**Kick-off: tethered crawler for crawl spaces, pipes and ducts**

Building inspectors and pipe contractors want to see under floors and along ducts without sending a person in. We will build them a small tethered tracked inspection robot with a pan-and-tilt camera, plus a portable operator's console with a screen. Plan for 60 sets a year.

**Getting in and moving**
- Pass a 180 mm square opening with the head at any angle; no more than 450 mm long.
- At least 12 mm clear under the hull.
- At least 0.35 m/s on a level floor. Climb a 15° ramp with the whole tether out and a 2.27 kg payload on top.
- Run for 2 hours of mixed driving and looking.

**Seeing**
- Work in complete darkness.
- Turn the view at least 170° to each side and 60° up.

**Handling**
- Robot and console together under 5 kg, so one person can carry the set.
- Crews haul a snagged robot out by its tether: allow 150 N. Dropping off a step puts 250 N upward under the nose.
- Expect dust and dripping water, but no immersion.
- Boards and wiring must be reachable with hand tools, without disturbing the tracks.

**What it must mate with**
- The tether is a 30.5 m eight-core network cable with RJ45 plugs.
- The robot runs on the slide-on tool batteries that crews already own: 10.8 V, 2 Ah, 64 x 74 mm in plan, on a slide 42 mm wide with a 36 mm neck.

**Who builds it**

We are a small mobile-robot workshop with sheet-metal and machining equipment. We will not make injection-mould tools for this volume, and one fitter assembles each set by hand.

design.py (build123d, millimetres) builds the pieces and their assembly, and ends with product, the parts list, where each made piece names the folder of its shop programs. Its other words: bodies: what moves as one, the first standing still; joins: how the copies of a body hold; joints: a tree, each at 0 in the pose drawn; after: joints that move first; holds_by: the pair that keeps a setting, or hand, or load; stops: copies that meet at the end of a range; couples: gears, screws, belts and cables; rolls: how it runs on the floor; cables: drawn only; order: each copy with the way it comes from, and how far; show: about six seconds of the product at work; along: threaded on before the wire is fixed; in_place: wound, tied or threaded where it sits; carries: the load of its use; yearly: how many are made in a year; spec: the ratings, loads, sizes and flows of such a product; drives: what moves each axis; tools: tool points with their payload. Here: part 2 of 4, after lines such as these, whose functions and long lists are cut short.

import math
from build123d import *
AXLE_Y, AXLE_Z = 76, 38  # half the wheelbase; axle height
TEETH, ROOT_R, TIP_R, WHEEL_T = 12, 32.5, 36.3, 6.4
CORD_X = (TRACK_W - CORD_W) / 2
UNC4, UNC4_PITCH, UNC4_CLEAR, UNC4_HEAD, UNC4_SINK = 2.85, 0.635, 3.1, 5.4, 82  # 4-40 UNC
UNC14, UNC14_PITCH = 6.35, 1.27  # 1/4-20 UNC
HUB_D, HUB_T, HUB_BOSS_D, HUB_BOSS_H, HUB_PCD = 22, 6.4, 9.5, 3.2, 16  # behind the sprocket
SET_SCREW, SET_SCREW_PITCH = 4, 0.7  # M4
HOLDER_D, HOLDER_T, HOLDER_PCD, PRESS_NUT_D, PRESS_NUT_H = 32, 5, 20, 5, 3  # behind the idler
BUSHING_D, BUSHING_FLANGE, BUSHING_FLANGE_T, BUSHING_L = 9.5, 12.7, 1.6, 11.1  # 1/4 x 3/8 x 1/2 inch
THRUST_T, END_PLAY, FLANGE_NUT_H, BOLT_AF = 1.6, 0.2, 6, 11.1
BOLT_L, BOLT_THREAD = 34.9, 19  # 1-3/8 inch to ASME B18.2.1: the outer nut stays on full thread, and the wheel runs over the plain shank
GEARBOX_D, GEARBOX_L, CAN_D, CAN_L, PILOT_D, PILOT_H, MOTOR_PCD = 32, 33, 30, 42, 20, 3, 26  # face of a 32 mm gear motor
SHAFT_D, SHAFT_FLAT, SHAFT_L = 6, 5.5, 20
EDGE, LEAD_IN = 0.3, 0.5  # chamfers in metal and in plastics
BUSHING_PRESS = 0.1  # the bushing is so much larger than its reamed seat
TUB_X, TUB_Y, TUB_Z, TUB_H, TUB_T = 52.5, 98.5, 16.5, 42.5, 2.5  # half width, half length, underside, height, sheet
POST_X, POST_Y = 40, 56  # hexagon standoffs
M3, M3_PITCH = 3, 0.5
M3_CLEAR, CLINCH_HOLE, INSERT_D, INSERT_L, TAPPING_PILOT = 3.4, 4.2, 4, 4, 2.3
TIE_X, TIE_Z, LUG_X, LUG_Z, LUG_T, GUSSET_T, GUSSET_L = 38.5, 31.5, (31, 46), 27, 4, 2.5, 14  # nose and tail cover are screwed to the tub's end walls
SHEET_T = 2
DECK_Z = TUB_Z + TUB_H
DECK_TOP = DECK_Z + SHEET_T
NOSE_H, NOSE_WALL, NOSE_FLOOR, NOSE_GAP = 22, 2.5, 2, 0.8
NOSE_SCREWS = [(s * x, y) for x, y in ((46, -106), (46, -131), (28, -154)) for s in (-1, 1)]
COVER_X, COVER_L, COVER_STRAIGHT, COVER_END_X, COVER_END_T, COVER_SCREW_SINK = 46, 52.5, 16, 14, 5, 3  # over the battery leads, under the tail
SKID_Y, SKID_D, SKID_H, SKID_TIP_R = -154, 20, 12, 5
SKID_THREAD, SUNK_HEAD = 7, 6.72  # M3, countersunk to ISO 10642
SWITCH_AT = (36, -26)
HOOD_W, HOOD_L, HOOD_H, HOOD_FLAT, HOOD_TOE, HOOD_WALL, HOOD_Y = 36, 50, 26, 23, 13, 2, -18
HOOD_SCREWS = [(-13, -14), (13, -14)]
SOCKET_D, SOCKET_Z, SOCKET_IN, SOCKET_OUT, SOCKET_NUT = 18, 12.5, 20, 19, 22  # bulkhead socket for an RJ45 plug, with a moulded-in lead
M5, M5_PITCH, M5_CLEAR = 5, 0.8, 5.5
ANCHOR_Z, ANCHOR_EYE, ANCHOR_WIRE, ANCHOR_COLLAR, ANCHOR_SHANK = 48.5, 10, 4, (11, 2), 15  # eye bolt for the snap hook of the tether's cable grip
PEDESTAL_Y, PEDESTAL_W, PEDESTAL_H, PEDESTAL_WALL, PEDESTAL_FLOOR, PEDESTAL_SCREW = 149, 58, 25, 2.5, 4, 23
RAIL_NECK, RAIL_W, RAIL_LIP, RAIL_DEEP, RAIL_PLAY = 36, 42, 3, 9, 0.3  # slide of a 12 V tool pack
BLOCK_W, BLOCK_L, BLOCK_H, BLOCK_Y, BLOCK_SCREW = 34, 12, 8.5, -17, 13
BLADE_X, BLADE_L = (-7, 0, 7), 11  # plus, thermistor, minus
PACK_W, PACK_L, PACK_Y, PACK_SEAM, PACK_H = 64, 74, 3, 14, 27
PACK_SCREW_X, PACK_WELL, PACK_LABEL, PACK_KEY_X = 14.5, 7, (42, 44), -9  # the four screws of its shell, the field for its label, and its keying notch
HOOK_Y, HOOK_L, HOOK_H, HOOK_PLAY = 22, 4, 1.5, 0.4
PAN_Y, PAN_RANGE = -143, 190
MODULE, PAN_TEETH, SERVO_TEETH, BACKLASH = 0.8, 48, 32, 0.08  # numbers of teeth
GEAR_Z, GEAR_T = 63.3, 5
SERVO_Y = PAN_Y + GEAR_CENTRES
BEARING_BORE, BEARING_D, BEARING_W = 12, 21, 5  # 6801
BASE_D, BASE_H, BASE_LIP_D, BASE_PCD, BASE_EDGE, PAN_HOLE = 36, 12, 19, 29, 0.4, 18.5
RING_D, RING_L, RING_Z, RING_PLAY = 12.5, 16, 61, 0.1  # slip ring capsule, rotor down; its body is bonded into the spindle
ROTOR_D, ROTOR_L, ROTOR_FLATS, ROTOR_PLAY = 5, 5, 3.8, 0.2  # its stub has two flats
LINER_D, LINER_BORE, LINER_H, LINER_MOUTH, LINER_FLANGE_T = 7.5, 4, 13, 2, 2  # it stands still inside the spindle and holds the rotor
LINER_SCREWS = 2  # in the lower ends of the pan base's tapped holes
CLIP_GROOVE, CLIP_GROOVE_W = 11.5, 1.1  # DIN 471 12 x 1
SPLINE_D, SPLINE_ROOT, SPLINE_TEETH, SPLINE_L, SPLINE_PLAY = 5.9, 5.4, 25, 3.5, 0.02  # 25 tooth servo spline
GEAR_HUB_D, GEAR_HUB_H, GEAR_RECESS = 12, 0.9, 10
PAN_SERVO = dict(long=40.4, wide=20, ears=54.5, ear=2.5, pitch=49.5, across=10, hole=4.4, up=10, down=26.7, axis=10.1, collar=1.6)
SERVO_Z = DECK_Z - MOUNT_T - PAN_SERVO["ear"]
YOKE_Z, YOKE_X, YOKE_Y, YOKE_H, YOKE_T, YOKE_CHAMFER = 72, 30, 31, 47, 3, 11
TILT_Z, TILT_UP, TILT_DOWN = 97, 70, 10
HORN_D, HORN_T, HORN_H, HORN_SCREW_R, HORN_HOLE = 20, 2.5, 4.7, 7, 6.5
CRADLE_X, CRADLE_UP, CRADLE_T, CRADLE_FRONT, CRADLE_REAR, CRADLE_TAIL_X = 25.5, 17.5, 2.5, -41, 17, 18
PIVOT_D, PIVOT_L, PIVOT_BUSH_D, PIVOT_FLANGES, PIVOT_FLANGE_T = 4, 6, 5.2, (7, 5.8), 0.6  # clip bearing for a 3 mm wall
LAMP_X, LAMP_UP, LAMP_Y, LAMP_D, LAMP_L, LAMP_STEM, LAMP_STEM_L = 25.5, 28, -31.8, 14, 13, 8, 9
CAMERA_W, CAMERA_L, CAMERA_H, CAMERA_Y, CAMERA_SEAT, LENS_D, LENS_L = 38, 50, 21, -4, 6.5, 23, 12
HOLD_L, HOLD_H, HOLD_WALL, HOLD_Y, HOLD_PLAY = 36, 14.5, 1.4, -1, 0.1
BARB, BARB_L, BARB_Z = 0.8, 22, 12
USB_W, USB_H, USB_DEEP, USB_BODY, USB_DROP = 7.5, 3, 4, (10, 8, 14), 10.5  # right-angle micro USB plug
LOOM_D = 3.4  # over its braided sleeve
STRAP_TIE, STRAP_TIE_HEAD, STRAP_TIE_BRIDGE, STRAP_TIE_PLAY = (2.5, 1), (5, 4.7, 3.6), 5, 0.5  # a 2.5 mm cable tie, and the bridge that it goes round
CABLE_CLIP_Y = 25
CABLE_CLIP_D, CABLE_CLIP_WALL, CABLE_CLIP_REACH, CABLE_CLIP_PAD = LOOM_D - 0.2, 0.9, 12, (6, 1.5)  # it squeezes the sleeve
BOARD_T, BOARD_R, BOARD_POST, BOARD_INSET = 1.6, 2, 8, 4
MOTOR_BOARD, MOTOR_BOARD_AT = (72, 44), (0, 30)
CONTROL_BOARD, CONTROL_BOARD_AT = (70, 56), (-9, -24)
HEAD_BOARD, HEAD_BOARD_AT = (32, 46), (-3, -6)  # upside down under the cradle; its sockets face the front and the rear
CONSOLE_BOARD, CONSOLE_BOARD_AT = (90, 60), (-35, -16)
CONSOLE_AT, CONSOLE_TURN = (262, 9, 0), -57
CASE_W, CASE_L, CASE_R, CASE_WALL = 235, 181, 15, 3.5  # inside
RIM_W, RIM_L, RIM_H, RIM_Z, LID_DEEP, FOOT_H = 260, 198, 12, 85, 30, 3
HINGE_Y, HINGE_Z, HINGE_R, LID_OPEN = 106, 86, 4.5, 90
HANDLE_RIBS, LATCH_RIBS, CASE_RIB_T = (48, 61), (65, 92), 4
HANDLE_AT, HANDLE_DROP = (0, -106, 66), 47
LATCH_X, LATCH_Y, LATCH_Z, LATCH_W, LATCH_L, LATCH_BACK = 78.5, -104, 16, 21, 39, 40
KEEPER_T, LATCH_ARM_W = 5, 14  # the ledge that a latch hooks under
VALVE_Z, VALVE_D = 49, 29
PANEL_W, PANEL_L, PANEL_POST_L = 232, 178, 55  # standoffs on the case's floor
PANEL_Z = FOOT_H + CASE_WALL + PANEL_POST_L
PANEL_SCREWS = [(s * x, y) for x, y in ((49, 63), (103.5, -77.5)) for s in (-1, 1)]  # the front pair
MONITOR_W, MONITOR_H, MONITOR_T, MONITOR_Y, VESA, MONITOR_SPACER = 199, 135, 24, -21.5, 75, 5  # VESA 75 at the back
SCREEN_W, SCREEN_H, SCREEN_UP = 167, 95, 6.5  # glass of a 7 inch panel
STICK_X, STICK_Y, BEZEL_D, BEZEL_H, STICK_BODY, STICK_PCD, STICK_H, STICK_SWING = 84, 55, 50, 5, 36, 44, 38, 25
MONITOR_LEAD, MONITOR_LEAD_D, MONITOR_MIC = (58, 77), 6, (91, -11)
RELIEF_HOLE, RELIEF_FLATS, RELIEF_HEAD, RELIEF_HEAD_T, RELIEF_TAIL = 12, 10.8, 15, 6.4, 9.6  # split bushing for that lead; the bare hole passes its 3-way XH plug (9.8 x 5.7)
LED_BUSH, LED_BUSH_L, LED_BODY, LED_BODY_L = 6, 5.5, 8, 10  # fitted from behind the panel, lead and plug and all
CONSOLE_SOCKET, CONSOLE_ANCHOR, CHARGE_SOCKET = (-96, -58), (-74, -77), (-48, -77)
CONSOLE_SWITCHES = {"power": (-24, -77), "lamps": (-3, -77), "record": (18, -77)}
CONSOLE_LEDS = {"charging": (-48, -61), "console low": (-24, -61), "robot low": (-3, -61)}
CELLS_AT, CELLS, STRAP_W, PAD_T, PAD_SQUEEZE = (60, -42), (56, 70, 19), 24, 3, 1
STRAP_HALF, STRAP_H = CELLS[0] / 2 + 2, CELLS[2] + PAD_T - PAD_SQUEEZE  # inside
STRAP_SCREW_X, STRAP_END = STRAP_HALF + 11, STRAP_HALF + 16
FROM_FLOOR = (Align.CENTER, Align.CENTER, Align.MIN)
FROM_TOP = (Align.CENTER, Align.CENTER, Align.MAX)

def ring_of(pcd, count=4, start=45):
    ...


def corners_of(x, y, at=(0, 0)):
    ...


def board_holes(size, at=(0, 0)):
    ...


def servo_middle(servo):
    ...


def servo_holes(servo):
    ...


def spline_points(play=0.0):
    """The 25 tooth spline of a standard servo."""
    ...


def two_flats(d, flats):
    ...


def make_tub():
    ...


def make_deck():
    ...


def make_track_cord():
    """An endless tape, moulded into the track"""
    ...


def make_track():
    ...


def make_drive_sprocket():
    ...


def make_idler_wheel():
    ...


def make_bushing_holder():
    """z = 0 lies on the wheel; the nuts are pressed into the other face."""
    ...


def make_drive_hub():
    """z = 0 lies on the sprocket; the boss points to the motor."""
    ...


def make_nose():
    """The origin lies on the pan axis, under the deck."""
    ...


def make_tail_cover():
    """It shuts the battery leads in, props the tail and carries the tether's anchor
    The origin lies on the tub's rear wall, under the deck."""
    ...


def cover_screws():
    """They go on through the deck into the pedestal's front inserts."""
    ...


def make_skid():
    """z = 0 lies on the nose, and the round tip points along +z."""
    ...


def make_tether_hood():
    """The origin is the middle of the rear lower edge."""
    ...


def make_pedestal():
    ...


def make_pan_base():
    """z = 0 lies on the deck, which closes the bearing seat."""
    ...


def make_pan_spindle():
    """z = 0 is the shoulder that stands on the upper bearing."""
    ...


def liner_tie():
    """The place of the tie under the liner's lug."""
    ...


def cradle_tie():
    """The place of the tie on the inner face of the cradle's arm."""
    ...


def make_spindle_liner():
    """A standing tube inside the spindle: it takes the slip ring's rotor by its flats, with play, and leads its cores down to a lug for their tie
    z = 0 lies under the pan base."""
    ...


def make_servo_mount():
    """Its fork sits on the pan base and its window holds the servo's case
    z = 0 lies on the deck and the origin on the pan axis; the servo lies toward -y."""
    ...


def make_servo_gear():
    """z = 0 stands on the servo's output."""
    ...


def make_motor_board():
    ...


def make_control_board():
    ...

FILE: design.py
def make_pack_strap():
    """A hat section with its feet on z = 0"""
    half, high, end = STRAP_HALF, STRAP_H, STRAP_END
    with BuildPart() as strap:
        with BuildSketch(Plane.XZ) as hat:
            right = [(half, high), (half, 0), (end, 0), (end, SHEET_T), (half + SHEET_T, SHEET_T), (half + SHEET_T, high + SHEET_T)]
            Polygon(*right, *[(-x, z) for x, z in reversed(right)], align=None)
            at = lambda *points: [v for v in hat.vertices() if any(abs(abs(v.X) - x) + abs(v.Y - z) < 0.01 for x, z in points)]
            fillet(at(right[1], right[5]), 2 * SHEET_T)
            fillet(at(right[0], right[4]), SHEET_T)
        extrude(amount=STRAP_W / 2, both=True)
        with Locations((-STRAP_SCREW_X, 0), (STRAP_SCREW_X, 0)):
            Hole(CLINCH_HOLE / 2)
    return strap.part


def make_pack_pad():
    """Foam between strap and pack"""
    with BuildPart() as pad:
        Box(CELLS[0] - 2, STRAP_W, PAD_T, align=FROM_FLOOR)
    return pad.part


# ======== Standard parts
def head_screw(d, length, head, high, socket=0.0):
    """A pan head with a cross recess, or a button head with a hexagon socket."""
    rim = (0.15 if socket else 0.45) * high
    with BuildPart() as screw:
        with BuildSketch(Plane.XZ):
            with BuildLine():
                Polyline((0.25 * head, high), (0, high), (0, -length), (0.38 * d, -length), (d / 2, 0.12 * d - length), (d / 2, 0), (head / 2, 0), (head / 2, rim))
                RadiusArc((head / 2, rim), (0.25 * head, high), -0.5 * head)
            make_face()
        revolve(axis=Axis.Z)
        with BuildSketch(Plane.XY.offset(high)):
            if socket:
                RegularPolygon(socket / 2, 6, major_radius=False)
            else:
                Rectangle(0.48 * head, 0.13 * head)
                Rectangle(0.13 * head, 0.48 * head)
        extrude(amount=-0.55 * high, mode=Mode.SUBTRACT)
    return screw.part


def make_pan_screw(d, length):
    return head_screw(d, length, *{2: (4, 1.6), 2.2: (4.2, 1.8), 2.5: (5, 2.1), UNC4: (UNC4_HEAD, 2), 2.9: (5.5, 2.4), 3: (5.6, 2.4)}[d])


def make_button_screw(d, length):
    return head_screw(d, length, *{3: (5.7, 1.65, 2), 4: (7.6, 2.2, 2.5)}[d])


def make_flat_screw():
    """4-40 x 1/2 inch, 82 degree head."""
    with BuildPart() as screw:
        Cylinder(UNC4 / 2, 12.7, align=FROM_TOP)
        Cone(UNC4 / 2, UNC4_HEAD / 2, (UNC4_HEAD - UNC4) / 2 / math.tan(math.radians(UNC4_SINK / 2)), align=FROM_TOP)
        Box(2.8, 0.7, 1, align=FROM_TOP, mode=Mode.SUBTRACT)
        Box(0.7, 2.8, 1, align=FROM_TOP, mode=Mode.SUBTRACT)
    return screw.part


def make_sunk_screw(length):
    """M3 to ISO 10642."""
    with BuildPart() as screw:
        Cylinder(M3 / 2, length, align=FROM_TOP)
        Cone(M3 / 2, SUNK_HEAD / 2, (SUNK_HEAD - M3) / 2, align=FROM_TOP)
        with BuildSketch():
            RegularPolygon(1, 6, major_radius=False)
        extrude(amount=-1.2, mode=Mode.SUBTRACT)
    return screw.part


def make_sleeve(outer, bore, length):
    with BuildPart() as sleeve:
        Cylinder(outer / 2, length, align=FROM_FLOOR)
        Hole(bore / 2)
    return sleeve.part


def make_nut(d, flats, high):
    with BuildPart() as nut:
        with BuildSketch():
            RegularPolygon(flats / 2, 6, major_radius=False)
            Circle(d / 2, mode=Mode.SUBTRACT)
        extrude(amount=high)
    return nut.part


def make_lock_nut(d):
    flats, hexagon, high = {3: (5.5, 2.4, 4), 5: (8, 4.7, 6.2)}[d]
    with BuildPart() as nut:
        add(make_nut(d, flats, hexagon))
        add(make_sleeve(0.94 * flats, d, high))
    return nut.part


def make_flange_nut(d, flats, high, flange):
    with BuildPart() as nut:
        add(make_nut(d, flats, high))
        add(make_sleeve(flange, d, 0.3 * high))
        with PolarLocations(0.46 * flange, 20):
            Box(0.08 * flange + 0.1, 0.04 * flange, 0.25, align=FROM_FLOOR, mode=Mode.SUBTRACT)  # serrations
    return nut.part


def make_insert(length):
    with BuildPart() as insert:
        Cylinder(INSERT_D / 2, length, align=FROM_TOP)
        Hole(1.5)
    return insert.part


def make_clinch_nut():
    with BuildPart() as nut:
        Cylinder(3.15, 1.5, align=FROM_FLOOR)
        Cylinder(CLINCH_HOLE / 2, 0.9, align=FROM_TOP)
        Hole(1.5)
    return nut.part


def make_hex_standoff(long):
    with BuildPart() as post:
        with BuildSketch():
            RegularPolygon(2.75, 6, major_radius=False, rotation=30)
        extrude(amount=long)
        with Locations((0, 0, 0), (0, 0, long)):
            Cylinder(1.5, 16, mode=Mode.SUBTRACT)
    return post.part


def make_set_screw():
    with BuildPart() as screw:
        Cylinder(SET_SCREW / 2, 8, align=FROM_TOP)
        chamfer(screw.edges().sort_by(Axis.Z)[0], 0.45)
        with BuildSketch():
            RegularPolygon(1, 6, major_radius=False)
        extrude(amount=-3, mode=Mode.SUBTRACT)
    return screw.part


def make_axle_bolt():
    with BuildPart() as bolt:
        with BuildSketch():
            RegularPolygon(BOLT_AF / 2, 6, major_radius=False)
        extrude(amount=4)
        Cone(BOLT_AF / 2 + 4, BOLT_AF / 2 - 0.1, 4, align=FROM_FLOOR, mode=Mode.INTERSECT)
        Cylinder(UNC14 / 2, BOLT_L, align=FROM_TOP)
        chamfer(bolt.edges().sort_by(Axis.Z)[0], 0.6)
    return bolt.part


def make_idler_bushing():
    with BuildPart() as bush:
        Cylinder((BUSHING_D + BUSHING_PRESS) / 2, BUSHING_L, align=FROM_TOP)
        chamfer(bush.edges().sort_by(Axis.Z)[0], EDGE)
        Cylinder(BUSHING_FLANGE / 2, BUSHING_FLANGE_T, align=FROM_FLOOR)
        Hole((UNC14 + 0.05) / 2)
    return bush.part


def make_pivot_bush():
    """Slit, so that the small flange snaps through the cheek; the large one lies on z = 0."""
    large, small = PIVOT_FLANGES
    with BuildPart() as bush:
        Cylinder(large / 2, PIVOT_FLANGE_T, align=FROM_FLOOR)
        Cylinder(PIVOT_BUSH_D / 2, YOKE_T, align=FROM_TOP)
        with Locations((0, 0, -YOKE_T)):
            Cone(PIVOT_BUSH_D / 2 - 0.1, small / 2, PIVOT_FLANGE_T, align=FROM_TOP)
        Hole((PIVOT_D + 0.05) / 2)
        Box(0.8, large, 3 * YOKE_T, align=(Align.CENTER, Align.MIN, Align.CENTER), mode=Mode.SUBTRACT)
    return bush.part


def make_pivot_screw():
    with BuildPart() as screw:
        Cylinder(1.5, 7, align=FROM_TOP)
        Cylinder(PIVOT_D / 2 - 0.01, PIVOT_L, align=FROM_FLOOR)
        with Locations((0, 0, PIVOT_L)):
            Cylinder(3.5, 3, align=FROM_FLOOR)
        chamfer(screw.edges().sort_by(Axis.Z)[-1], 0.4)
        with BuildSketch(Plane.XY.offset(PIVOT_L + 3)):
            RegularPolygon(1, 6, major_radius=False)
        extrude(amount=-1.5, mode=Mode.SUBTRACT)
    return screw.part


def make_circlip():
    inner, lug, back, gap = CLIP_GROOVE / 2, 3.3, 1.8, 3.3
    with BuildPart() as ring:
        with BuildSketch():
            with Locations((0, 0.2 * back)):
                Circle(inner + 0.8 * back)
            with Locations((0, -0.6 * inner)):
                Rectangle(gap + 6.8, inner + lug, align=(Align.CENTER, Align.MAX))
            Circle(inner + lug, mode=Mode.INTERSECT)
            Circle(inner, mode=Mode.SUBTRACT)
            Rectangle(gap, inner + 2 * lug, align=(Align.CENTER, Align.MAX), mode=Mode.SUBTRACT)
            with Locations((-3.35, -6.5), (3.35, -6.5)):
                Circle(0.85, mode=Mode.SUBTRACT)
        extrude(amount=1)
    return ring.part


def make_strain_relief_bushing():
    """Two hinged halves, drawn closed round the lead; the head seats on z = 0."""
    neck = SHEET_T + 0.1
    with BuildPart() as bushing:
        Cylinder(RELIEF_HOLE / 2 - 0.1, neck, align=FROM_TOP)
        with Locations((0, 0, -neck)):
            Cone(RELIEF_HOLE / 2 - 0.9, RELIEF_HOLE / 2 + 0.5, RELIEF_TAIL - neck, align=FROM_TOP)  # snaps behind the panel
        Box(2 * RELIEF_HOLE, RELIEF_FLATS - 0.2, 2 * RELIEF_TAIL, mode=Mode.INTERSECT)
        extrude(two_flats(RELIEF_HEAD, RELIEF_FLATS + 2.4), amount=RELIEF_HEAD_T)
        fillet(bushing.faces().sort_by(Axis.Z)[-1].edges(), 0.8)
        Hole(MONITOR_LEAD_D / 2)
        Box(2 * RELIEF_HOLE, 0.3, RELIEF_TAIL, align=FROM_TOP, mode=Mode.SUBTRACT)
        Box(RELIEF_HEAD, 0.3, RELIEF_HEAD_T, align=(Align.MAX, Align.CENTER, Align.MIN), mode=Mode.SUBTRACT)  # the head's other side is the hinge
    return bushing.part


def make_cable_tie():
    """Drawn tight round the loom and its bridge, with the tail cut off; it lies as tie_slots does."""
    (wide, thick), r = STRAP_TIE, LOOM_D / 2
    with BuildPart() as tie:
        with BuildSketch(Plane.XZ):
            for more, mode in ((thick, Mode.ADD), (0, Mode.SUBTRACT)):
                Circle(r + more, mode=mode)
                Rectangle(r + STRAP_TIE_BRIDGE + more, 2 * (r + more), align=(Align.MAX, Align.CENTER), mode=mode)
        extrude(amount=wide / 2, both=True)
        with Locations((-r, 0, -r)):
            Box(*STRAP_TIE_HEAD, align=(Align.MIN, Align.CENTER, Align.MAX))
    return tie.part


def make_cable_clip():
    """Its foot lies on z = 0, the loop runs along y."""
    with BuildPart() as clip:
        with BuildSketch(Plane.XZ):
            with Locations((-3, 0)):
                Rectangle(CABLE_CLIP_REACH + 3, 1.2, align=(Align.MIN, Align.MIN))
            with Locations((CABLE_CLIP_REACH, CABLE_CLIP_D / 2 + CABLE_CLIP_WALL)):
                Circle(CABLE_CLIP_D / 2 + CABLE_CLIP_WALL)
                Circle(CABLE_CLIP_D / 2, mode=Mode.SUBTRACT)
        extrude(amount=2.5, both=True)
        Hole(1.35, 1.2)
    return clip.part


def make_tether_anchor():
    """An eye bolt: its collar seats on z = 0, and one looks through the eye along y."""
    collar, high = ANCHOR_COLLAR
    with BuildPart() as bolt:
        Cylinder(M5 / 2, ANCHOR_SHANK, align=FROM_TOP)
        chamfer(bolt.edges().sort_by(Axis.Z)[0], 0.5)
        Cylinder(collar / 2, high, align=FROM_FLOOR)
        with Locations((0, 0, high / 4 + ANCHOR_WIRE + ANCHOR_EYE / 2)):
            Torus((ANCHOR_EYE + ANCHOR_WIRE) / 2, ANCHOR_WIRE / 2, rotation=(90, 0, 90))
    return bolt.part


# ======== Bought units
def make_gearbox():
    with BuildPart() as box:
        Cylinder(GEARBOX_D / 2, GEARBOX_L, align=FROM_TOP)
        chamfer(box.edges().filter_by(GeomType.CIRCLE), 0.4)
        Cylinder(PILOT_D / 2, PILOT_H, align=FROM_FLOOR)
        with Locations(ring_of(MOTOR_PCD)):
            Hole(1.5, 7)
        Hole(SHAFT_D / 2 + 0.05, 7)
    return box.part


def make_motor_can():
    with BuildPart() as can:
        with Locations((0, 0, -GEARBOX_L)):
            Cylinder(CAN_D / 2, CAN_L, align=FROM_TOP)
        fillet(can.edges().sort_by(Axis.Z)[0], 1)
        with Locations((0, 0, -GEARBOX_L - CAN_L)):
            Cylinder(5, 2, align=FROM_TOP)  # rear bearing
            with Locations((-10, 0), (10, 0)):
                Box(0.5, 3, 4, align=FROM_TOP)  # terminals
    return can.part


def make_motor_shaft():
    with BuildPart() as shaft:
        with Locations((0, 0, -7)):
            Cylinder(SHAFT_D / 2 - 0.01, SHAFT_L + 7, align=FROM_FLOOR)
        chamfer(shaft.edges().sort_by(Axis.Z)[-1], 0.4)
        with Locations((SHAFT_FLAT, 0, SHAFT_L)):
            Box(SHAFT_D, SHAFT_D, 14, align=FROM_TOP, mode=Mode.SUBTRACT)
    return shaft.part


def make_servo_case(servo):
    """The ears' underside lies on z = 0 and the output is the z axis."""
    with BuildPart() as case:
        with BuildSketch(Plane.XY.offset(-servo["down"])):
            with Locations((servo_middle(servo), 0)):
                RectangleRounded(servo["long"], servo["wide"], 1)
        extrude(amount=servo["down"] + servo["up"])
        with BuildSketch():
            with Locations((servo_middle(servo), 0)):
                RectangleRounded(servo["ears"], servo["wide"] - 2, 1.5)
            with Locations(servo_holes(servo)):
                Circle(servo["hole"] / 2, mode=Mode.SUBTRACT)
        extrude(amount=servo["ear"])
        with Locations((0, 0, servo["up"])):
            Cylinder(6.5, servo["collar"], align=FROM_FLOOR)
        with Locations((0, 0, servo["up"] + servo["collar"])):
            Hole(3.8, 2)
    return case.part


def make_servo_output(servo):
    seat = servo["up"] + servo["collar"] + 0.3
    with BuildPart() as output:
        with Locations((0, 0, seat)):
            Cylinder(3.75, 2.3, align=FROM_TOP)
        with BuildSketch(Plane.XY.offset(seat)):
            Polygon(*spline_points(), align=None)
        extrude(amount=SPLINE_L - 0.1)
        with Locations((0, 0, seat + SPLINE_L - 0.1)):
            Hole(1.5, 5.4)
    return output.part


def make_slip_ring_body():
    """Its rotor end lies on z = 0; its own cores leave the other end."""
    with BuildPart() as body:
        Cylinder(RING_D / 2, RING_L, align=FROM_FLOOR)
        chamfer(body.edges().filter_by(GeomType.CIRCLE), EDGE)
        Hole(ROTOR_D / 2 + 0.05, ROTOR_L)
    return body.part


def make_slip_ring_rotor():
    with BuildPart() as rotor:
        Cylinder(ROTOR_D / 2, 2 * ROTOR_L)
        chamfer(rotor.edges().sort_by(Axis.Z)[0], EDGE)
        with GridLocations(0, ROTOR_FLATS + ROTOR_D, 1, 2):
            Box(ROTOR_D, ROTOR_D, ROTOR_L, align=FROM_TOP, mode=Mode.SUBTRACT)
    return rotor.part


def make_servo_horn():
    """z = 0 is the face that lies on the yoke."""
    with BuildPart() as horn:
        Cylinder(HORN_D / 2, HORN_T, align=FROM_TOP)
        Cylinder(4.5, HORN_H, align=FROM_TOP)
        with BuildSketch(Plane.XY.offset(-HORN_H)):
            Polygon(*spline_points(SPLINE_PLAY), align=None)
        extrude(amount=SPLINE_L, mode=Mode.SUBTRACT)
        Hole(1.6)
        with Locations(ring_of(2 * HORN_SCREW_R, start=0)):
            Hole(1)
    return horn.part


def make_camera():
    """It lies on z = 0 and looks along -y."""
    with BuildPart() as camera:
        with BuildSketch() as plan:
            Rectangle(CAMERA_W, CAMERA_L)
            fillet(plan.vertices().group_by(Axis.Y)[0], 6)
            fillet(plan.vertices().group_by(Axis.Y)[-1], 2)
        extrude(amount=CAMERA_H)
        fillet(camera.edges().group_by(Axis.Z)[-1], 1.2)
        with Locations(Plane.XZ.offset(CAMERA_L / 2) * Pos(0, CAMERA_H / 2)):
            with Locations([(x, z) for x in (-13, 13) for z in (-3, 0, 3)]):
                Box(8, 1, 3, mode=Mode.SUBTRACT)  # vents
            Cylinder(CAMERA_H / 2, 4, align=FROM_FLOOR)
            with Locations((0, 0, 4)):
                Cylinder(LENS_D / 2, LENS_L - 4, align=FROM_FLOOR)
            with Locations((0, 0, 6.5)):
                Torus(LENS_D / 2, 0.4, mode=Mode.SUBTRACT)  # seam of the lens ring
            with Locations((0, 0, LENS_L)):
                Cone(7, 9.5, 2.5, align=FROM_TOP, mode=Mode.SUBTRACT)
        chamfer(camera.edges().filter_by(GeomType.CIRCLE).group_by(Axis.Y)[0].sort_by(SortBy.RADIUS)[-1], 0.8)
        with Locations([(s * CAMERA_W / 2, HOLD_Y - CAMERA_Y, BARB_Z - CAMERA_SEAT) for s in (-1, 1)]):
            Box(2, BARB_L + 0.6, 3, align=FROM_FLOOR, mode=Mode.SUBTRACT)  # grooves for the clip
        with Locations((0, 2, CAMERA_H), (0, 15, CAMERA_H)):
            Cylinder(4.5, 0.5, align=FROM_TOP, mode=Mode.SUBTRACT)
            Cylinder(3.8, 0.5, align=FROM_TOP)  # buttons
        with Locations([(s * CAMERA_W / 2, y, CAMERA_H - 4) for s in (-1, 1) for y in (14, 18)]):
            Box(1.2, 1.5, 2.5, mode=Mode.SUBTRACT)  # microphone slots
        with Locations((0, CAMERA_L / 2, CAMERA_H / 2)):
            Box(USB_W, 2 * USB_DEEP, USB_H, mode=Mode.SUBTRACT)  # micro USB socket
    return camera.part


def make_camera_plug():
    """The origin is the mouth of the camera's socket; the lead leaves downward"""
    with BuildPart() as angled:
        with Locations((0, 0, -USB_DROP)):
            Box(*USB_BODY, align=(Align.CENTER, Align.MIN, Align.MIN))
        fillet(angled.edges().group_by(Axis.Y)[-1], 2)
        Box(USB_W, USB_DEEP, USB_H, align=(Align.CENTER, Align.MAX, Align.CENTER))
    return angled.part


def make_camera_lens():
    with BuildPart() as lens:
        with BuildSketch(Plane.XZ):
            with BuildLine():
                Polyline((0, 2), (0, 0), (6.5, 0))
                RadiusArc((6.5, 0), (0, 2), -11.6)
            make_face()
        revolve(axis=Axis.Z)
    return lens.part


def make_lamp_body():
    """Its back lies on z = 0 and it shines along +z."""
    with BuildPart() as lamp:
        Cylinder(LAMP_D / 2, LAMP_L - 3.5, align=FROM_FLOOR)
        Cylinder(LAMP_STEM / 2, LAMP_STEM_L, align=FROM_TOP)
        with Locations((0, 0, -LAMP_STEM_L)):
            Hole(1.5, 4)
    return lamp.part


def make_lamp_bezel():
    with BuildPart() as bezel:
        with Locations((0, 0, LAMP_L)):
            Cylinder(LAMP_D / 2, 3.5, align=FROM_TOP)
        chamfer(bezel.edges().sort_by(Axis.Z)[-1], 0.6)
        with Locations((0, 0, LAMP_L)):
            Hole(4.5, 1.5)
    return bezel.part


def make_lamp_lens():
    with BuildPart() as lens:
        with Locations((0, 0, LAMP_L - 1.5)):
            Cylinder(4.5, 2, align=FROM_FLOOR)
        fillet(lens.edges().sort_by(Axis.Z)[-1], 1.2)
    return lens.part


def make_tether_socket():
    """Its collar seats on z = 0; the outer end takes an RJ45 plug, and the lead leaves the inner one."""
    with BuildPart() as socket:
        Cylinder(11.5, 3, align=FROM_FLOOR)
        Cylinder(10.5, SOCKET_OUT, align=FROM_FLOOR)
        chamfer(socket.edges().sort_by(Axis.Z)[-1], 1)
        Cylinder(SOCKET_D / 2, SOCKET_IN, align=FROM_TOP)
        with Locations((0, 0, SOCKET_OUT)):
            Box(11.9, 7, 28, mode=Mode.SUBTRACT)
            with Locations((0, -4.5)):
                Box(6.2, 2.5, 28, mode=Mode.SUBTRACT)  # for the plug's latch
    return socket.part


# bush, its length, case length, width and depth, lever, its tip, terminal width and length
MAIN_TOGGLE = dict(d=12, bush=12, long=29, wide=17.5, deep=20, lever=17.5, tip=6, tag=6.3, tag_l=8)
SMALL_TOGGLE = dict(d=6, bush=9, long=13.2, wide=7.9, deep=9.7, lever=10.5, tip=3, tag=2, tag_l=4.2)
TOGGLE_TILT = 13


def toggle_pivot(size):
    return size["bush"] - 0.35 * size["d"]


def make_toggle(size):
    with BuildPart() as switch:
        Box(size["long"], size["wide"], size["deep"], align=FROM_TOP)
        Cylinder(size["d"] / 2, size["bush"], align=FROM_FLOOR)
        with Locations((0, 0, size["bush"])):
            Hole(0.36 * size["d"] + 0.05, 0.75 * size["d"])
        with Locations((0, 0, -size["deep"]), (-size["long"] / 3, 0, -size["deep"])):
            Box(0.8, size["tag"], size["tag_l"], align=FROM_TOP)
    return switch.part


def make_toggle_lever(size):
    """The origin is its pivot."""
    reach = size["bush"] - toggle_pivot(size) + size["lever"] - size["tip"] / 2
    with BuildPart() as lever:
        Sphere(0.36 * size["d"])
        Cone(0.17 * size["d"], size["tip"] / 2 - 0.05, reach, align=FROM_FLOOR)
        with Locations((0, 0, reach)):
            Sphere(size["tip"] / 2)
    return lever.part


def make_panel_led():
    """Its shoulder seats under the panel, on z = 0."""
    with BuildPart() as led:
        Cylinder(LED_BODY / 2, LED_BODY_L, align=FROM_TOP)
        Cylinder(LED_BUSH / 2, LED_BUSH_L, align=FROM_FLOOR)
        chamfer(led.edges().sort_by(Axis.Z)[-1], EDGE)
        with Locations((0, 0, LED_BUSH_L)):
            Sphere(1.5)
    return led.part


def make_charge_socket():
    with BuildPart() as socket:
        Cylinder(6, 14, align=FROM_TOP)
        Cylinder(6.9, 2, align=FROM_FLOOR)
        with Locations((0, 0, 2)):
            Hole(3.15, 10)
            Cylinder(1.2, 10, align=FROM_TOP)
        with Locations((0, -3, -14), (0, 3, -14)):
            Box(2.2, 0.4, 4.5, align=FROM_TOP)
    return socket.part


def make_terminal_block():
    with BuildPart() as block:
        Box(BLOCK_W, BLOCK_L, BLOCK_H, align=FROM_FLOOR)
        with Locations([(x, BLOCK_L / 2, BLOCK_H / 2) for x in BLADE_X]):
            Box(0.8, BLADE_L, 4.5, align=(Align.CENTER, Align.MIN, Align.CENTER))
        with Locations((-BLOCK_SCREW, 0, BLOCK_H), (BLOCK_SCREW, 0, BLOCK_H)):
            CounterBoreHole(1.6, 3, BLOCK_H - 3)
    return block.part


def make_battery_cover():
    """The pack lies upside down: z = 0 is the face that rides on the pedestal."""
    front, rear = BLOCK_Y + BLOCK_L / 2 + HOOK_PLAY, PEDESTAL_W / 2  # it slides so much past the latching point
    with BuildPart() as cover:
        for z, less, r in ((0, 13, 5), (7, 3, 7), (PACK_SEAM, 0, 8)):
            with BuildSketch(Plane.XY.offset(z)):
                with Locations((0, PACK_Y)):
                    RectangleRounded(PACK_W - less, PACK_L - less, r)
        loft(ruled=True)
        with Locations([(x, y, 7) for x, y in corners_of(PACK_SCREW_X, PACK_L / 2 - 3, (0, PACK_Y))]):
            Box(PACK_WELL, 6, PACK_SEAM - 7, align=FROM_FLOOR)  # screw bosses
        with Locations([(s * (PACK_W / 2 - 3), PACK_Y + y, 7) for s in (-1, 1) for y in (-21, 21)]):
            Box(6, 8, PACK_SEAM - 7, align=FROM_FLOOR)  # ribs
        with Locations((PACK_KEY_X, PACK_Y - PACK_L / 2)):
            Box(4, 20, 2.5, align=FROM_FLOOR, mode=Mode.SUBTRACT)  # keying notch
        with BuildSketch(Plane.XZ.offset(-front)):  # slide
            Rectangle(RAIL_NECK - 2 * RAIL_PLAY, RAIL_DEEP - RAIL_PLAY, align=(Align.CENTER, Align.MAX))
            with Locations((0, -RAIL_LIP - 0.2)):
                Rectangle(RAIL_W - 2 * RAIL_PLAY, 3, align=(Align.CENTER, Align.MAX))
        extrude(amount=front - rear)
        with Locations([(x, front, BLOCK_H / 2 - RAIL_DEEP) for x in BLADE_X]):
            Box(0.8, 2 * BLADE_L + 2, 5.5, mode=Mode.SUBTRACT)  # contacts
        with Locations((0, 0, -RAIL_DEEP)):
            Box(RAIL_NECK / 2 + 1, rear, 4.5, align=(Align.CENTER, Align.MIN, Align.MIN), mode=Mode.SUBTRACT)  # room for the latch
    return cover.part


def make_battery_base():
    with BuildPart() as base:
        for z, less, r in ((PACK_SEAM, 0, 8), (PACK_SEAM + 5, 0, 8), (PACK_H - 4, 7, 6), (PACK_H - 1, 11, 4)):
            with BuildSketch(Plane.XY.offset(z)):
                with Locations((0, PACK_Y)):
                    RectangleRounded(PACK_W - less, PACK_L - less, r)
        loft(ruled=True)
        with BuildSketch(Plane.XY.offset(PACK_H - 5)):  # feet
            with Locations(corners_of(PACK_W / 2 - 10, PACK_L / 2 - 9, (0, PACK_Y))):
                RectangleRounded(10, 9, 2)
        extrude(amount=5)
        with BuildSketch(Plane.XY.offset(PACK_H - 1)):  # field for the label
            with Locations((0, PACK_Y)):
                RectangleRounded(*PACK_LABEL, 2)
        extrude(amount=-0.4, mode=Mode.SUBTRACT)
        with BuildSketch(Plane.XY.offset(PACK_SEAM + 3)):  # screw wells
            with Locations(corners_of(PACK_SCREW_X, PACK_L / 2, (0, PACK_Y))):
                SlotCenterToCenter(PACK_WELL, PACK_WELL, rotation=90)
        extrude(amount=PACK_H, mode=Mode.SUBTRACT)
        with Locations([(x, y, PACK_SEAM + 3) for x, y in corners_of(PACK_SCREW_X, (PACK_L - PACK_WELL) / 2, (0, PACK_Y))]):
            add(make_pan_screw(2.5, 2))
    return base.part


def make_battery_latch():
    """A springy tongue with a ramped hook and a thumb button."""
    low, hook, end = RAIL_PLAY - RAIL_DEEP, HOOK_Y + HOOK_L / 2 + HOOK_PLAY, PEDESTAL_W / 2 + 4
    with BuildPart() as latch:
        with BuildSketch(Plane.YZ):
            Polygon((0, low), (hook - HOOK_L, low), (hook - 1, low - RAIL_PLAY - HOOK_H), (hook, low - RAIL_PLAY - HOOK_H),
                    (hook, low), (end + 3, low), (end + 3, low + 6), (end, low + 6), (end, low + 1.4), (0, low + 1.4), align=None)
        extrude(amount=RAIL_NECK / 4, both=True)
    return latch.part

# ======== Bought units of the console
def case_front(shell, up):
    """Rim, padlock lugs and seam, common to base and lid; the parting is z = 0 and the shell lies to the side 'up'."""
    with BuildPart() as half:
        add(shell)
        with BuildSketch():
            RectangleRounded(RIM_W, RIM_L, CASE_R + 11)
        extrude(amount=up * RIM_H)
        with BuildSketch():
            Polygon((LATCH_RIBS[1] - 2, -RIM_L / 2 + 2), (LATCH_RIBS[1] - 2, -RIM_L / 2 - 19), (108, -RIM_L / 2 - 19), (119, -RIM_L / 2 + 8), align=None)
            with Locations((101, -RIM_L / 2 - 10)):
                Circle(4, mode=Mode.SUBTRACT)
            mirror(about=Plane.YZ)
        extrude(amount=up * 5)
        with BuildSketch():  # the lid's groove for the seal, and the base's tongue
            play = 0 if up > 0 else 0.6
            RectangleRounded(RIM_W - 9 - 2 * play, RIM_L - 6 - 2 * play, CASE_R + 8 - play)
            RectangleRounded(RIM_W - 15 + 2 * play, RIM_L - 12 + 2 * play, CASE_R + 5 + play, mode=Mode.SUBTRACT)
        extrude(amount=1.5, mode=Mode.SUBTRACT if up > 0 else Mode.ADD)
    return half.part


BASE_KNUCKLES, LID_KNUCKLES, KNUCKLE_W = (36, 63, 90), (49.5, 76.5), 13


def make_case_base():
    """The origin is the middle of the parting face."""
    outer, low = CASE_L / 2 + CASE_WALL, FOOT_H - RIM_Z
    hinge = HINGE_Z - RIM_Z
    with BuildPart() as shell:
        with BuildSketch():
            RectangleRounded(CASE_W + 2 * CASE_WALL, 2 * outer, CASE_R + CASE_WALL)
        extrude(amount=low)
        fillet(shell.edges().group_by(Axis.Z)[0], 12)
    with BuildPart() as hollow:
        with BuildSketch():
            RectangleRounded(CASE_W, CASE_L, CASE_R)
        extrude(amount=low + CASE_WALL)
        fillet(hollow.edges().group_by(Axis.Z)[0], 12 - CASE_WALL)
    rimmed = case_front(shell.part, -1)
    with BuildPart() as base:
        add(rimmed)
        with BuildSketch(*[Plane.YZ.offset(s * x) for x in HANDLE_RIBS for s in (-1, 1)]):
            Polygon((2 - outer, 0), (-outer - 19, 0), (-outer - 19, -26), (-outer - 5, -50), (-outer - 5, -70), (2 - outer, -74), align=None)
        extrude(amount=CASE_RIB_T / 2, both=True)
        with BuildSketch(*[Plane.YZ.offset(s * x) for x in LATCH_RIBS for s in (-1, 1)]) as rib:  # they run on underneath as feet
            Polygon((-outer - 11, 0), (-outer - 1, -RIM_Z), (outer + 1, -RIM_Z), (outer + 4, 0), align=None)
            fillet(rib.vertices().group_by(Axis.Y)[0], 12)
        extrude(amount=CASE_RIB_T / 2, both=True)
        with BuildSketch(*[Plane.YZ.offset(s * x) for x in BASE_KNUCKLES for s in (-1, 1)]):  # knuckles, with the lid's stop
            stop = hinge + HINGE_Y - RIM_L / 2
            Polygon((outer, -RIM_H), (HINGE_Y + 3, -RIM_H), (HINGE_Y + 9, 0), (HINGE_Y + 9, stop), (HINGE_Y + 6, stop), (HINGE_Y, 0), (outer, 0), align=None)
            with Locations((HINGE_Y, hinge)):
                Circle(HINGE_R)
        extrude(amount=KNUCKLE_W / 2, both=True)
        add(hollow.part, mode=Mode.SUBTRACT)
        with BuildSketch(Plane.YZ.offset(-LATCH_X), Plane.YZ.offset(LATCH_X)):  # keepers; they reach past the latches' pivots, so a pull holds these shut
            Polygon((2 - RIM_L / 2, 0), (-RIM_L / 2 - 2, 0), (LATCH_Y - 0.5, -2.5), (LATCH_Y - 0.5, -KEEPER_T), (2 - RIM_L / 2, -KEEPER_T), align=None)
        extrude(amount=(LATCH_RIBS[1] - LATCH_RIBS[0]) / 2, both=True)
        with Locations([(x, y, low) for x, y in PANEL_SCREWS]):
            Hole(M3_CLEAR / 2, 2 * CASE_WALL)  # drilled into the bought floor by hand, with the panel as the template
    return base.part


def make_case_lid():
    outer, hinge = CASE_L / 2 + CASE_WALL, HINGE_Z - RIM_Z
    with BuildPart() as shell:
        with BuildSketch():
            RectangleRounded(CASE_W + 2 * CASE_WALL, 2 * outer, CASE_R + CASE_WALL)
        extrude(amount=LID_DEEP + CASE_WALL)
        fillet(shell.edges().group_by(Axis.Z)[-1], 8)
    with BuildPart() as hollow:
        with BuildSketch():
            RectangleRounded(CASE_W, CASE_L, CASE_R)
        extrude(amount=LID_DEEP)
        fillet(hollow.edges().group_by(Axis.Z)[-1], 8 - CASE_WALL)
    rimmed = case_front(shell.part, 1)
    with BuildPart() as lid:
        add(rimmed)
        with BuildSketch(*[Plane.YZ.offset(s * x) for x in HANDLE_RIBS for s in (-1, 1)]):
            Polygon((2 - outer, 0), (-outer - 19, 0), (-outer - 24, 8), (-outer - 19, 20), (2 - outer, 29), align=None)
        extrude(amount=CASE_RIB_T / 2, both=True)
        with BuildSketch(*[Plane.YZ.offset(s * x) for x in LATCH_RIBS for s in (-1, 1)]):
            Polygon((2 - outer, 0), (-outer - 11, 0), (-outer - 15, LATCH_Z), (-outer - 11, 24), (2 - outer, 29), align=None)
        extrude(amount=CASE_RIB_T / 2, both=True)
        with BuildSketch(*[Plane.YZ.offset(s * x) for x in LID_KNUCKLES for s in (-1, 1)]):
            Polygon((outer, 1), (HINGE_Y, 1), (HINGE_Y, hinge + HINGE_R), (outer + 4, RIM_H - 2), (outer, RIM_H - 2), align=None)
            with Locations((HINGE_Y, hinge)):
                Circle(HINGE_R)
        extrude(amount=KNUCKLE_W / 2 + 0.4, both=True)
        add(hollow.part, mode=Mode.SUBTRACT)
        with Locations(corners_of(VESA / 2, VESA / 2, (0, MONITOR_Y))):
            Hole(2.25)  # drilled into the bought lid by hand, from a template
    return lid.part


def make_case_handle():
    """The origin lies on its pivot."""
    arm = sum(HANDLE_RIBS) / 2
    wide = HANDLE_RIBS[1] - HANDLE_RIBS[0] - CASE_RIB_T
    with BuildPart() as handle:
        with BuildSketch(Plane.XZ) as loop:
            with Locations((0, 5)):
                Rectangle(2 * arm + wide, HANDLE_DROP + 14, align=(Align.CENTER, Align.MAX))
                Rectangle(2 * arm - wide, HANDLE_DROP - 4, align=(Align.CENTER, Align.MAX), mode=Mode.SUBTRACT)
            fillet(loop.vertices().group_by(Axis.Y)[0], 16)
            fillet(loop.vertices().filter_by_position(Axis.Y, 8.9 - HANDLE_DROP, 9.1 - HANDLE_DROP), 8)
        extrude(amount=6.5, both=True)
        fillet(handle.edges().filter_by(Axis.Y, reverse=True).filter_by_position(Axis.Z, -2 * HANDLE_DROP, 0), 3)
        with Locations([(0, s * 6.5, z - HANDLE_DROP) for s in (-1, 1) for z in (-5, -2.5)]):
            Box(2 * HANDLE_RIBS[0] - 4, 1.2, 1, mode=Mode.SUBTRACT)  # grooves along the grip
    return handle.part


def make_case_latch():
    """The origin lies on its pivot; drawn thrown open, along -y. Shut, its hook lies under the base's keeper."""
    reach = LATCH_Z + KEEPER_T
    with BuildPart() as latch:
        with BuildSketch(Plane.YZ):  # arm
            Polygon((0, -3.5), (-9, -2), (-LATCH_Z, 0.5), (-reach, 0.5), (-reach, 5), (-9, 5), (0, 3.5), align=None)
        extrude(amount=LATCH_ARM_W / 2, both=True)
        with Locations((0, -LATCH_Z + 1, 1.5)):
            Box(LATCH_ARM_W - 5, 8, 5, align=(Align.CENTER, Align.MIN, Align.MAX), mode=Mode.SUBTRACT)  # pocket between its two ribs
        with BuildSketch(Plane.YZ):  # hub, hook and thumb pad
            Circle(3.5)
            Polygon((-reach, 5), (-reach, -2), (-reach - 1, -3), (-reach - 4, -3), (-reach - 5, 2), (-reach - 7, 2), (-reach - 8, 0.5),
                    (2 - LATCH_L, 2), (-LATCH_L, 4), (1 - LATCH_L, 6), align=None)
        extrude(amount=LATCH_W / 2, both=True)
        with BuildSketch(Plane.YZ):
            Circle(1.5)  # pin
        extrude(amount=(LATCH_RIBS[1] - LATCH_RIBS[0] - CASE_RIB_T) / 2, both=True)
    return latch.part


def make_case_valve():
    with BuildPart() as valve:
        Cylinder(VALVE_D / 2, 7, align=FROM_FLOOR)
        fillet(valve.edges().sort_by(Axis.Z)[-1], 2)
        with BuildSketch(Plane.XY.offset(7)):
            Circle(10)
            Circle(6, mode=Mode.SUBTRACT)
        extrude(amount=-1.5, mode=Mode.SUBTRACT)
        with Locations((0, 0, 7)):
            Hole(2.5, 1)
            with PolarLocations(12, 12):
                Box(2.4, 1.2, 2, mode=Mode.SUBTRACT)  # vent slots
    return valve.part


def make_monitor():
    """The origin is the middle of its face, which looks along +z."""
    keys = 11 - MONITOR_H / 2
    with BuildPart() as monitor:
        with BuildSketch():
            RectangleRounded(MONITOR_W, MONITOR_H, 2)
        extrude(amount=-MONITOR_T)
        chamfer(monitor.edges().group_by(Axis.Z)[-1], 1)
        with BuildSketch():
            with Locations((0, SCREEN_UP)):
                Rectangle(SCREEN_W + 6, SCREEN_H + 6)
        extrude(amount=-3, taper=45, mode=Mode.SUBTRACT)
        with Locations((0, SCREEN_UP, -3)):
            Box(SCREEN_W, SCREEN_H, 1, align=FROM_TOP, mode=Mode.SUBTRACT)
        with BuildSketch():
            with Locations((0, keys)):
                SlotOverall(94, 8)
            with Locations((-77, keys)):
                SlotOverall(15, 6)  # window of the remote control
            with Locations(MONITOR_MIC):
                Circle(1.2)
        extrude(amount=-1.2, mode=Mode.SUBTRACT)
        with BuildSketch(Plane.XY.offset(-1.2)):
            with Locations((0, keys)):
                with GridLocations(17.5, 0, 5, 1):
                    RectangleRounded(15.5, 4.5, 1)
        extrude(amount=1.7)
        with Locations([(x, y, -MONITOR_T) for x, y in corners_of(VESA / 2, VESA / 2)]):
            Hole(2, 9)
    return monitor.part


def make_monitor_screen():
    with BuildPart() as screen:
        with Locations((0, SCREEN_UP, -3)):
            Box(SCREEN_W, SCREEN_H, 1, align=FROM_TOP)
    return screen.part


def make_joystick():
    """The bezel seats on z = 0; the stick swings about the origin."""
    with BuildPart() as housing:
        Cylinder(BEZEL_D / 2, BEZEL_H, align=FROM_FLOOR)
        fillet(housing.edges().sort_by(Axis.Z)[-1], 1.5)
        Cylinder(STICK_BODY / 2, 26, align=FROM_TOP)
        with Locations((0, 0, BEZEL_H)):
            Cone(9, 18, 4, align=FROM_TOP, mode=Mode.SUBTRACT)
            Torus(20.5, 0.5, mode=Mode.SUBTRACT)  # seam of the bezel ring
            with Locations(ring_of(STICK_PCD, start=0)):
                Hole(0.9, 0.6)  # its sunken screws
        Sphere(9.05, mode=Mode.SUBTRACT)
        with Locations(ring_of(STICK_PCD)):
            Cylinder(1.25, 4.5, align=FROM_FLOOR, mode=Mode.SUBTRACT)
    return housing.part


def make_joystick_stick():
    with BuildPart() as stick:
        Sphere(9)
        Cylinder(3.5, STICK_H - 1, align=FROM_FLOOR)
        with Locations((0, 0, STICK_H)):
            Cylinder(5.5, 5, align=FROM_TOP)
        fillet(stick.edges().sort_by(Axis.Z)[-1], 1.5)
    return stick.part


def make_console_pack():
    with BuildPart() as pack:
        Box(*CELLS, align=FROM_FLOOR)
        fillet(pack.edges().filter_by(Axis.Y), 8)
    return pack.part


# ======== Places
def at(x=0, y=0, z=0, turn=0):
    """Upright."""
    return Location((x, y, z), (0, 0, turn))


def under(x=0, y=0, z=0):
    """Upside down."""
    return Location((x, y, z), (180, 0, 0))


def across(side, x, y=0, z=0):
    """The z axis points out of that side, and x runs along y."""
    return Location(Plane((side * x, y, z), x_dir=(0, 1, 0), z_dir=(side, 0, 0)))


def ahead(x, y, z, way=1):
    """The z axis points ahead, or back."""
    return Location((x, y, z), (90 * way, 0, 0))


def axle(side, y):
    """z runs out along an axle from the wall's outer face; the rear teeth stand half a pitch on."""
    return across(side, TUB_X, y, AXLE_Z) * at(turn=90 * side + (y > 0) * 180 / TEETH)


SIDES = (-1, 1)  # right, left
WHEEL_OUT = FLANGE_NUT_H + THRUST_T + HOLDER_T  # from the wall to the wheels' inner face
BOLT_OUT = WHEEL_OUT + WHEEL_T + BUSHING_FLANGE_T + THRUST_T + END_PLAY
TRACK_X = TUB_X + WHEEL_OUT + WHEEL_T / 2
MOTORS = [across(s, TUB_X - TUB_T, s * AXLE_Y, AXLE_Z) for s in SIDES]
DRIVES = [axle(s, s * AXLE_Y) for s in SIDES]
IDLERS = [axle(s, -s * AXLE_Y) for s in SIDES]
BOARD_Z = TUB_Z + BOARD_POST
BOARD_SPOTS = board_holes(MOTOR_BOARD, MOTOR_BOARD_AT) + board_holes(CONTROL_BOARD, CONTROL_BOARD_AT)
HOOD = at(0, HOOD_Y, DECK_TOP)
SOCKET = HOOD * ahead(0, 0, SOCKET_Z, -1)
COVER = at(0, TUB_Y, DECK_Z)
TIES = [ahead(x, -s * TUB_Y, TIE_Z, s) for s in SIDES for x in (-TIE_X, TIE_X)]  # rear, then front; z points out of the wall
PEDESTAL = at(0, PEDESTAL_Y, DECK_TOP)
PACK = PEDESTAL * at(z=PEDESTAL_H)
BLOCK = PACK * at(0, BLOCK_Y, -RAIL_DEEP)
SWITCH = at(*SWITCH_AT, DECK_Z, turn=90)
PAN = at(0, PAN_Y, DECK_Z)
RING, LINER = at(0, PAN_Y, RING_Z), PAN * at(z=-BASE_H)
SERVO = at(0, SERVO_Y, SERVO_Z)
SERVO_GEAR = at(0, SERVO_Y, GEAR_Z - GEAR_HUB_H, turn=180 / SERVO_TEETH)
YOKE = at(0, PAN_Y, YOKE_Z)
TILT = at(0, PAN_Y, TILT_Z)
HORN = TILT * across(1, YOKE_X - YOKE_T)
CLIP = TILT * at(0, HOLD_Y, CRADLE_UP + CRADLE_T)
CAMERA = TILT * at(0, CAMERA_Y, CRADLE_UP + CRADLE_T + CAMERA_SEAT)
LAMPS = [TILT * ahead(s * LAMP_X, LAMP_Y, LAMP_UP) for s in SIDES]
CAMERA_PLUG = CAMERA * at(0, CAMERA_L / 2, CAMERA_H / 2)
HEAD_PCB = TILT * Location((*HEAD_BOARD_AT, CRADLE_UP), (0, 180, 0))
CABLE_CLIP = TILT * across(1, YOKE_T + CABLE_CLIP_PAD[1] - YOKE_X, CABLE_CLIP_Y) * at(turn=-90)
LOOM_TIES = [LINER * liner_tie(), TILT * cradle_tie()]
CONSOLE = at(*CONSOLE_AT, turn=CONSOLE_TURN)
LID = CONSOLE * Location((0, HINGE_Y, HINGE_Z), (-LID_OPEN, 0, 0)) * at(0, -HINGE_Y, RIM_Z - HINGE_Z)
MONITOR = LID * under(0, MONITOR_Y, LID_DEEP - MONITOR_SPACER - MONITOR_T)
VALVE = CONSOLE * ahead(0, -CASE_L / 2 - CASE_WALL, VALVE_Z)
PANEL = CONSOLE * at(z=PANEL_Z)
STICKS = [PANEL * at(s * STICK_X, STICK_Y, SHEET_T) for s in SIDES]
STRAP = PANEL * under(*CELLS_AT)
TOGGLES = [PANEL * at(*xy) for xy in CONSOLE_SWITCHES.values()]
LEDS = [PANEL * at(*xy) for xy in CONSOLE_LEDS.values()]
LATCH_OPEN = (LATCH_BACK, 0)
LATCHES = [LID * Location((s * LATCH_X, LATCH_Y, LATCH_Z), (-back, 0, 0)) for s, back in zip(SIDES, LATCH_OPEN)]
ANCHORS = [(ahead(0, TUB_Y + COVER_L, ANCHOR_Z, -1) * at(turn=90), COVER_END_T), (PANEL * at(*CONSOLE_ANCHOR, SHEET_T), SHEET_T)]  # place, wall
CONSOLE_PCB = PANEL * Location((*CONSOLE_BOARD_AT, SHEET_T - BOARD_POST), (0, 180, 0))

if __name__ == "__main__":
    track, sprocket, idler, holder, hub = make_track(), make_drive_sprocket(), make_idler_wheel(), make_bushing_holder(), make_drive_hub()
    gearbox, can, shaft, bolt, flange_nut = make_gearbox(), make_motor_can(), make_motor_shaft(), make_axle_bolt(), make_flange_nut(UNC14, BOLT_AF, FLANGE_NUT_H, 15.1)
    bushing, cord, servo_nut = make_idler_bushing(), make_track_cord(), make_flange_nut(M3, 5.5, 4, 8)
    thrust, press_nut, flat_screw = make_sleeve(BUSHING_FLANGE, 6.6, THRUST_T), make_sleeve(PRESS_NUT_D, UNC4, PRESS_NUT_H), make_flat_screw()
    pan_3x10, pan_3x8, pan_25x8, pan_25x6, pan_2x6 = (make_pan_screw(*size) for size in ((3, 10), (3, 8), (2.5, 8), (2.5, 6), (2, 6)))
    hub_screw, tapping_29, tapping_22 = make_pan_screw(UNC4, 12.7), make_pan_screw(2.9, 9.5), make_pan_screw(2.2, 9.5)
    button_6, button_8, button_10, button_16, button_25, button_30 = (make_button_screw(3, length) for length in (6, 8, 10, 16, 25, 30))
    button_m4, anchor, anchor_washer, anchor_nut = make_button_screw(4, 16), make_tether_anchor(), make_sleeve(10, 5.3, 1), make_lock_nut(M5)
    post, board_post, insert, clinch = make_hex_standoff(TUB_H - TUB_T), make_sleeve(CLINCH_HOLE, 3, BOARD_POST), make_insert(INSERT_L), make_clinch_nut()
    washer, lock_nut, set_screw, seal = make_sleeve(7, 3.2, 0.5), make_lock_nut(3), make_set_screw(), make_sleeve(7, 4.1, 1)
    cable_tie, panel_post, floor_seal = make_cable_tie(), make_hex_standoff(PANEL_POST_L), make_sleeve(7.5, 3.6, 1)
    inner_ring, outer_ring = make_sleeve(14.9, BEARING_BORE, BEARING_W), make_sleeve(BEARING_D, 15, BEARING_W)
    monitor_spacer, toggle, lever, led, switch_nut = make_sleeve(8, 4.3, MONITOR_SPACER), make_toggle(SMALL_TOGGLE), make_toggle_lever(SMALL_TOGGLE), make_panel_led(), make_nut(6, 8, 2)
    lamp, bezel, lamp_lens, lamp_nut = make_lamp_body(), make_lamp_bezel(), make_lamp_lens(), make_nut(LAMP_STEM, 12, 2)
    socket, socket_nut, panel_nut = make_tether_socket(), make_nut(SOCKET_D, SOCKET_NUT, 3), make_nut(12, 14, 2)
    latch, joystick, stick = make_case_latch(), make_joystick(), make_joystick_stick()
    vesa = corners_of(VESA / 2, VESA / 2, (0, MONITOR_Y))
    assembly = Compound(children=[
        at(z=TUB_Z) * make_tub(),  # Tub-1
        at(z=DECK_Z) * make_deck(),  # Deck-1
        *[at(x, y, TUB_Z + TUB_T, turn=30) * post for x, y in corners_of(POST_X, POST_Y)],  # Hex standoff
        *[under(x, y, TUB_Z) * button_8 for x, y in corners_of(POST_X, POST_Y)],  # Floor screw
        *[at(x, y, DECK_TOP) * button_8 for x, y in corners_of(POST_X, POST_Y)],  # Deck screw
        *[place * under(z=-TUB_T) * clinch for place in TIES],  # Clinch nut
        *[place * at(z=LUG_T) * button_10 for place in TIES],  # Tie screw
        *[place * gearbox for place in MOTORS],  # Drive gearbox
        *[place * can for place in MOTORS],  # Drive motor
        *[place * at(z=-TUB_T) * shaft for place in DRIVES],  # Drive shaft
        *[place * at(x, y, TUB_T) * pan_3x8 for place in MOTORS for x, y in ring_of(MOTOR_PCD)],  # Motor screw
        *[place * under(z=WHEEL_OUT) * hub for place in DRIVES],  # Drive hub
        *[place * Location((SHAFT_FLAT - SHAFT_D / 2 + 8, 0, WHEEL_OUT - HUB_T / 2), (0, 90, 0)) * set_screw for place in DRIVES],  # Set screw
        *[place * at(z=WHEEL_OUT) * sprocket for place in DRIVES],  # Drive sprocket
        *[place * at(x, y, WHEEL_OUT + WHEEL_T) * hub_screw for place in DRIVES for x, y in ring_of(HUB_PCD)],  # Sprocket screw
        *[place * at(z=WHEEL_OUT) * idler for place in IDLERS],  # Idler wheel
        *[place * under(z=WHEEL_OUT) * holder for place in IDLERS],  # Bushing holder
        *[place * at(z=WHEEL_OUT + WHEEL_T) * bushing for place in IDLERS],  # Idler bushing
        *[place * at(x, y, WHEEL_OUT - HOLDER_T) * press_nut for place in IDLERS for x, y in ring_of(HOLDER_PCD)],  # Press nut
        *[place * at(x, y, WHEEL_OUT + WHEEL_T) * flat_screw for place in IDLERS for x, y in ring_of(HOLDER_PCD)],  # Idler screw
        *[place * at(z=BOLT_OUT) * bolt for place in IDLERS],  # Axle bolt
        *[place * at(z=z) * thrust for place in IDLERS for z in (BOLT_OUT - THRUST_T, FLANGE_NUT_H)],  # Thrust washer
        *[place * side * flange_nut for place in IDLERS for side in (at(), under(z=-TUB_T))],  # Flange nut
        *[at(s * TRACK_X, 0, AXLE_Z) * track for s in SIDES],  # Track
        *[at(s * TRACK_X + x, 0, AXLE_Z) * cord for s in SIDES for x in (-CORD_X, CORD_X)],  # Track cord
        *[at(x, y, TUB_Z) * board_post for x, y in BOARD_SPOTS],  # Board standoff
        at(*MOTOR_BOARD_AT, BOARD_Z) * make_motor_board(),  # Motor board-1
        at(*CONTROL_BOARD_AT, BOARD_Z) * make_control_board(),  # Control board-1
        *[at(x, y, BOARD_Z + BOARD_T) * pan_3x8 for x, y in BOARD_SPOTS],  # Board screw
        SWITCH * make_toggle(MAIN_TOGGLE),  # Main switch-1
        SWITCH * Location((0, 0, toggle_pivot(MAIN_TOGGLE)), (0, -TOGGLE_TILT, 0)) * make_toggle_lever(MAIN_TOGGLE),  # Main switch lever-1
        SWITCH * at(z=SHEET_T) * panel_nut,  # Panel nut-1
        PAN * make_nose(),  # Nose-1
        *[at(x, y, DECK_Z) * insert for x, y in NOSE_SCREWS],  # Insert
        *[at(x, y, DECK_TOP) * button_6 for x, y in NOSE_SCREWS],  # Nose screw
        under(0, SKID_Y, DECK_Z - NOSE_H) * make_skid(),  # Skid-1
        at(0, SKID_Y, DECK_Z - NOSE_H + NOSE_WALL) * make_sunk_screw(8),  # Skid screw-1
        HOOD * make_tether_hood(),  # Tether hood-1
        *[HOOD * at(x, y, HOOD_H) * button_30 for x, y in HOOD_SCREWS],  # Hood screw
        *[HOOD * under(x, y, -SHEET_T) * clinch for x, y in HOOD_SCREWS],  # Clinch nut
        SOCKET * socket,  # Tether socket-1
        SOCKET * under(z=-HOOD_WALL) * socket_nut,  # Socket nut-1
        COVER * make_tail_cover(),  # Tail cover-1
        *[COVER * under(x, y, COVER_SCREW_SINK - NOSE_H) * button_25 for x, y in cover_screws()],  # Cover screw
        *[place * anchor for place, _ in ANCHORS],  # Tether anchor
        *[place * under(z=-wall) * anchor_washer for place, wall in ANCHORS],  # Anchor washer
        *[place * under(z=-wall - 1) * anchor_nut for place, wall in ANCHORS],  # Anchor nut
        PEDESTAL * make_pedestal(),  # Pedestal-1
        *[PEDESTAL * under(x, y) * insert for x, y in corners_of(PEDESTAL_SCREW, PEDESTAL_SCREW)],  # Insert
        *[PEDESTAL * under(s * PEDESTAL_SCREW, PEDESTAL_SCREW, -SHEET_T) * button_6 for s in SIDES],  # Pedestal screw
        BLOCK * make_terminal_block(),  # Terminal block-1
        *[BLOCK * at(s * BLOCK_SCREW, 0, 3) * tapping_29 for s in SIDES],  # Block screw
        PACK * make_battery_cover(),  # Battery cover-1
        PACK * make_battery_base(),  # Battery base-1
        PACK * make_battery_latch(),  # Battery latch-1
        PAN * make_pan_base(),  # Pan base-1
        *[PAN * at(x, y, SHEET_T) * button_8 for x, y in ring_of(BASE_PCD)],  # Base screw
        *[PAN * at(z=-k * BEARING_W) * outer_ring for k in (2, 1)],  # Pan bearing outer
        *[PAN * at(z=-k * BEARING_W) * inner_ring for k in (2, 1)],  # Pan bearing inner
        PAN * make_pan_spindle(),  # Pan spindle-1
        PAN * at(z=-2 * BEARING_W - 1.05) * make_circlip(),  # Circlip-1
        RING * make_slip_ring_body(),  # Slip ring body-1
        RING * make_slip_ring_rotor(),  # Slip ring rotor-1
        LINER * make_spindle_liner(),  # Spindle liner-1
        *[LINER * under(x, y, -LINER_FLANGE_T) * button_6 for x, y in ring_of(BASE_PCD, LINER_SCREWS)],  # Liner screw
        *[place * cable_tie for place in LOOM_TIES],  # Cable tie
        SERVO * make_servo_case(PAN_SERVO),  # Pan servo-1
        SERVO * at(turn=180 / SERVO_TEETH) * make_servo_output(PAN_SERVO),  # Pan servo output-1
        PAN * under() * make_servo_mount(),  # Servo mount-1
        *[at(x, SERVO_Y + y, DECK_TOP) * button_16 for x, y in servo_holes(PAN_SERVO)],  # Servo screw
        *[SERVO * under(x, y) * servo_nut for x, y in servo_holes(PAN_SERVO)],  # Servo nut
        SERVO_GEAR * make_servo_gear(),  # Servo gear-1
        SERVO_GEAR * at(z=SPLINE_L) * washer,  # Washer-1
        SERVO_GEAR * at(z=SPLINE_L + 0.5) * make_button_screw(3, 5),  # Gear screw-1
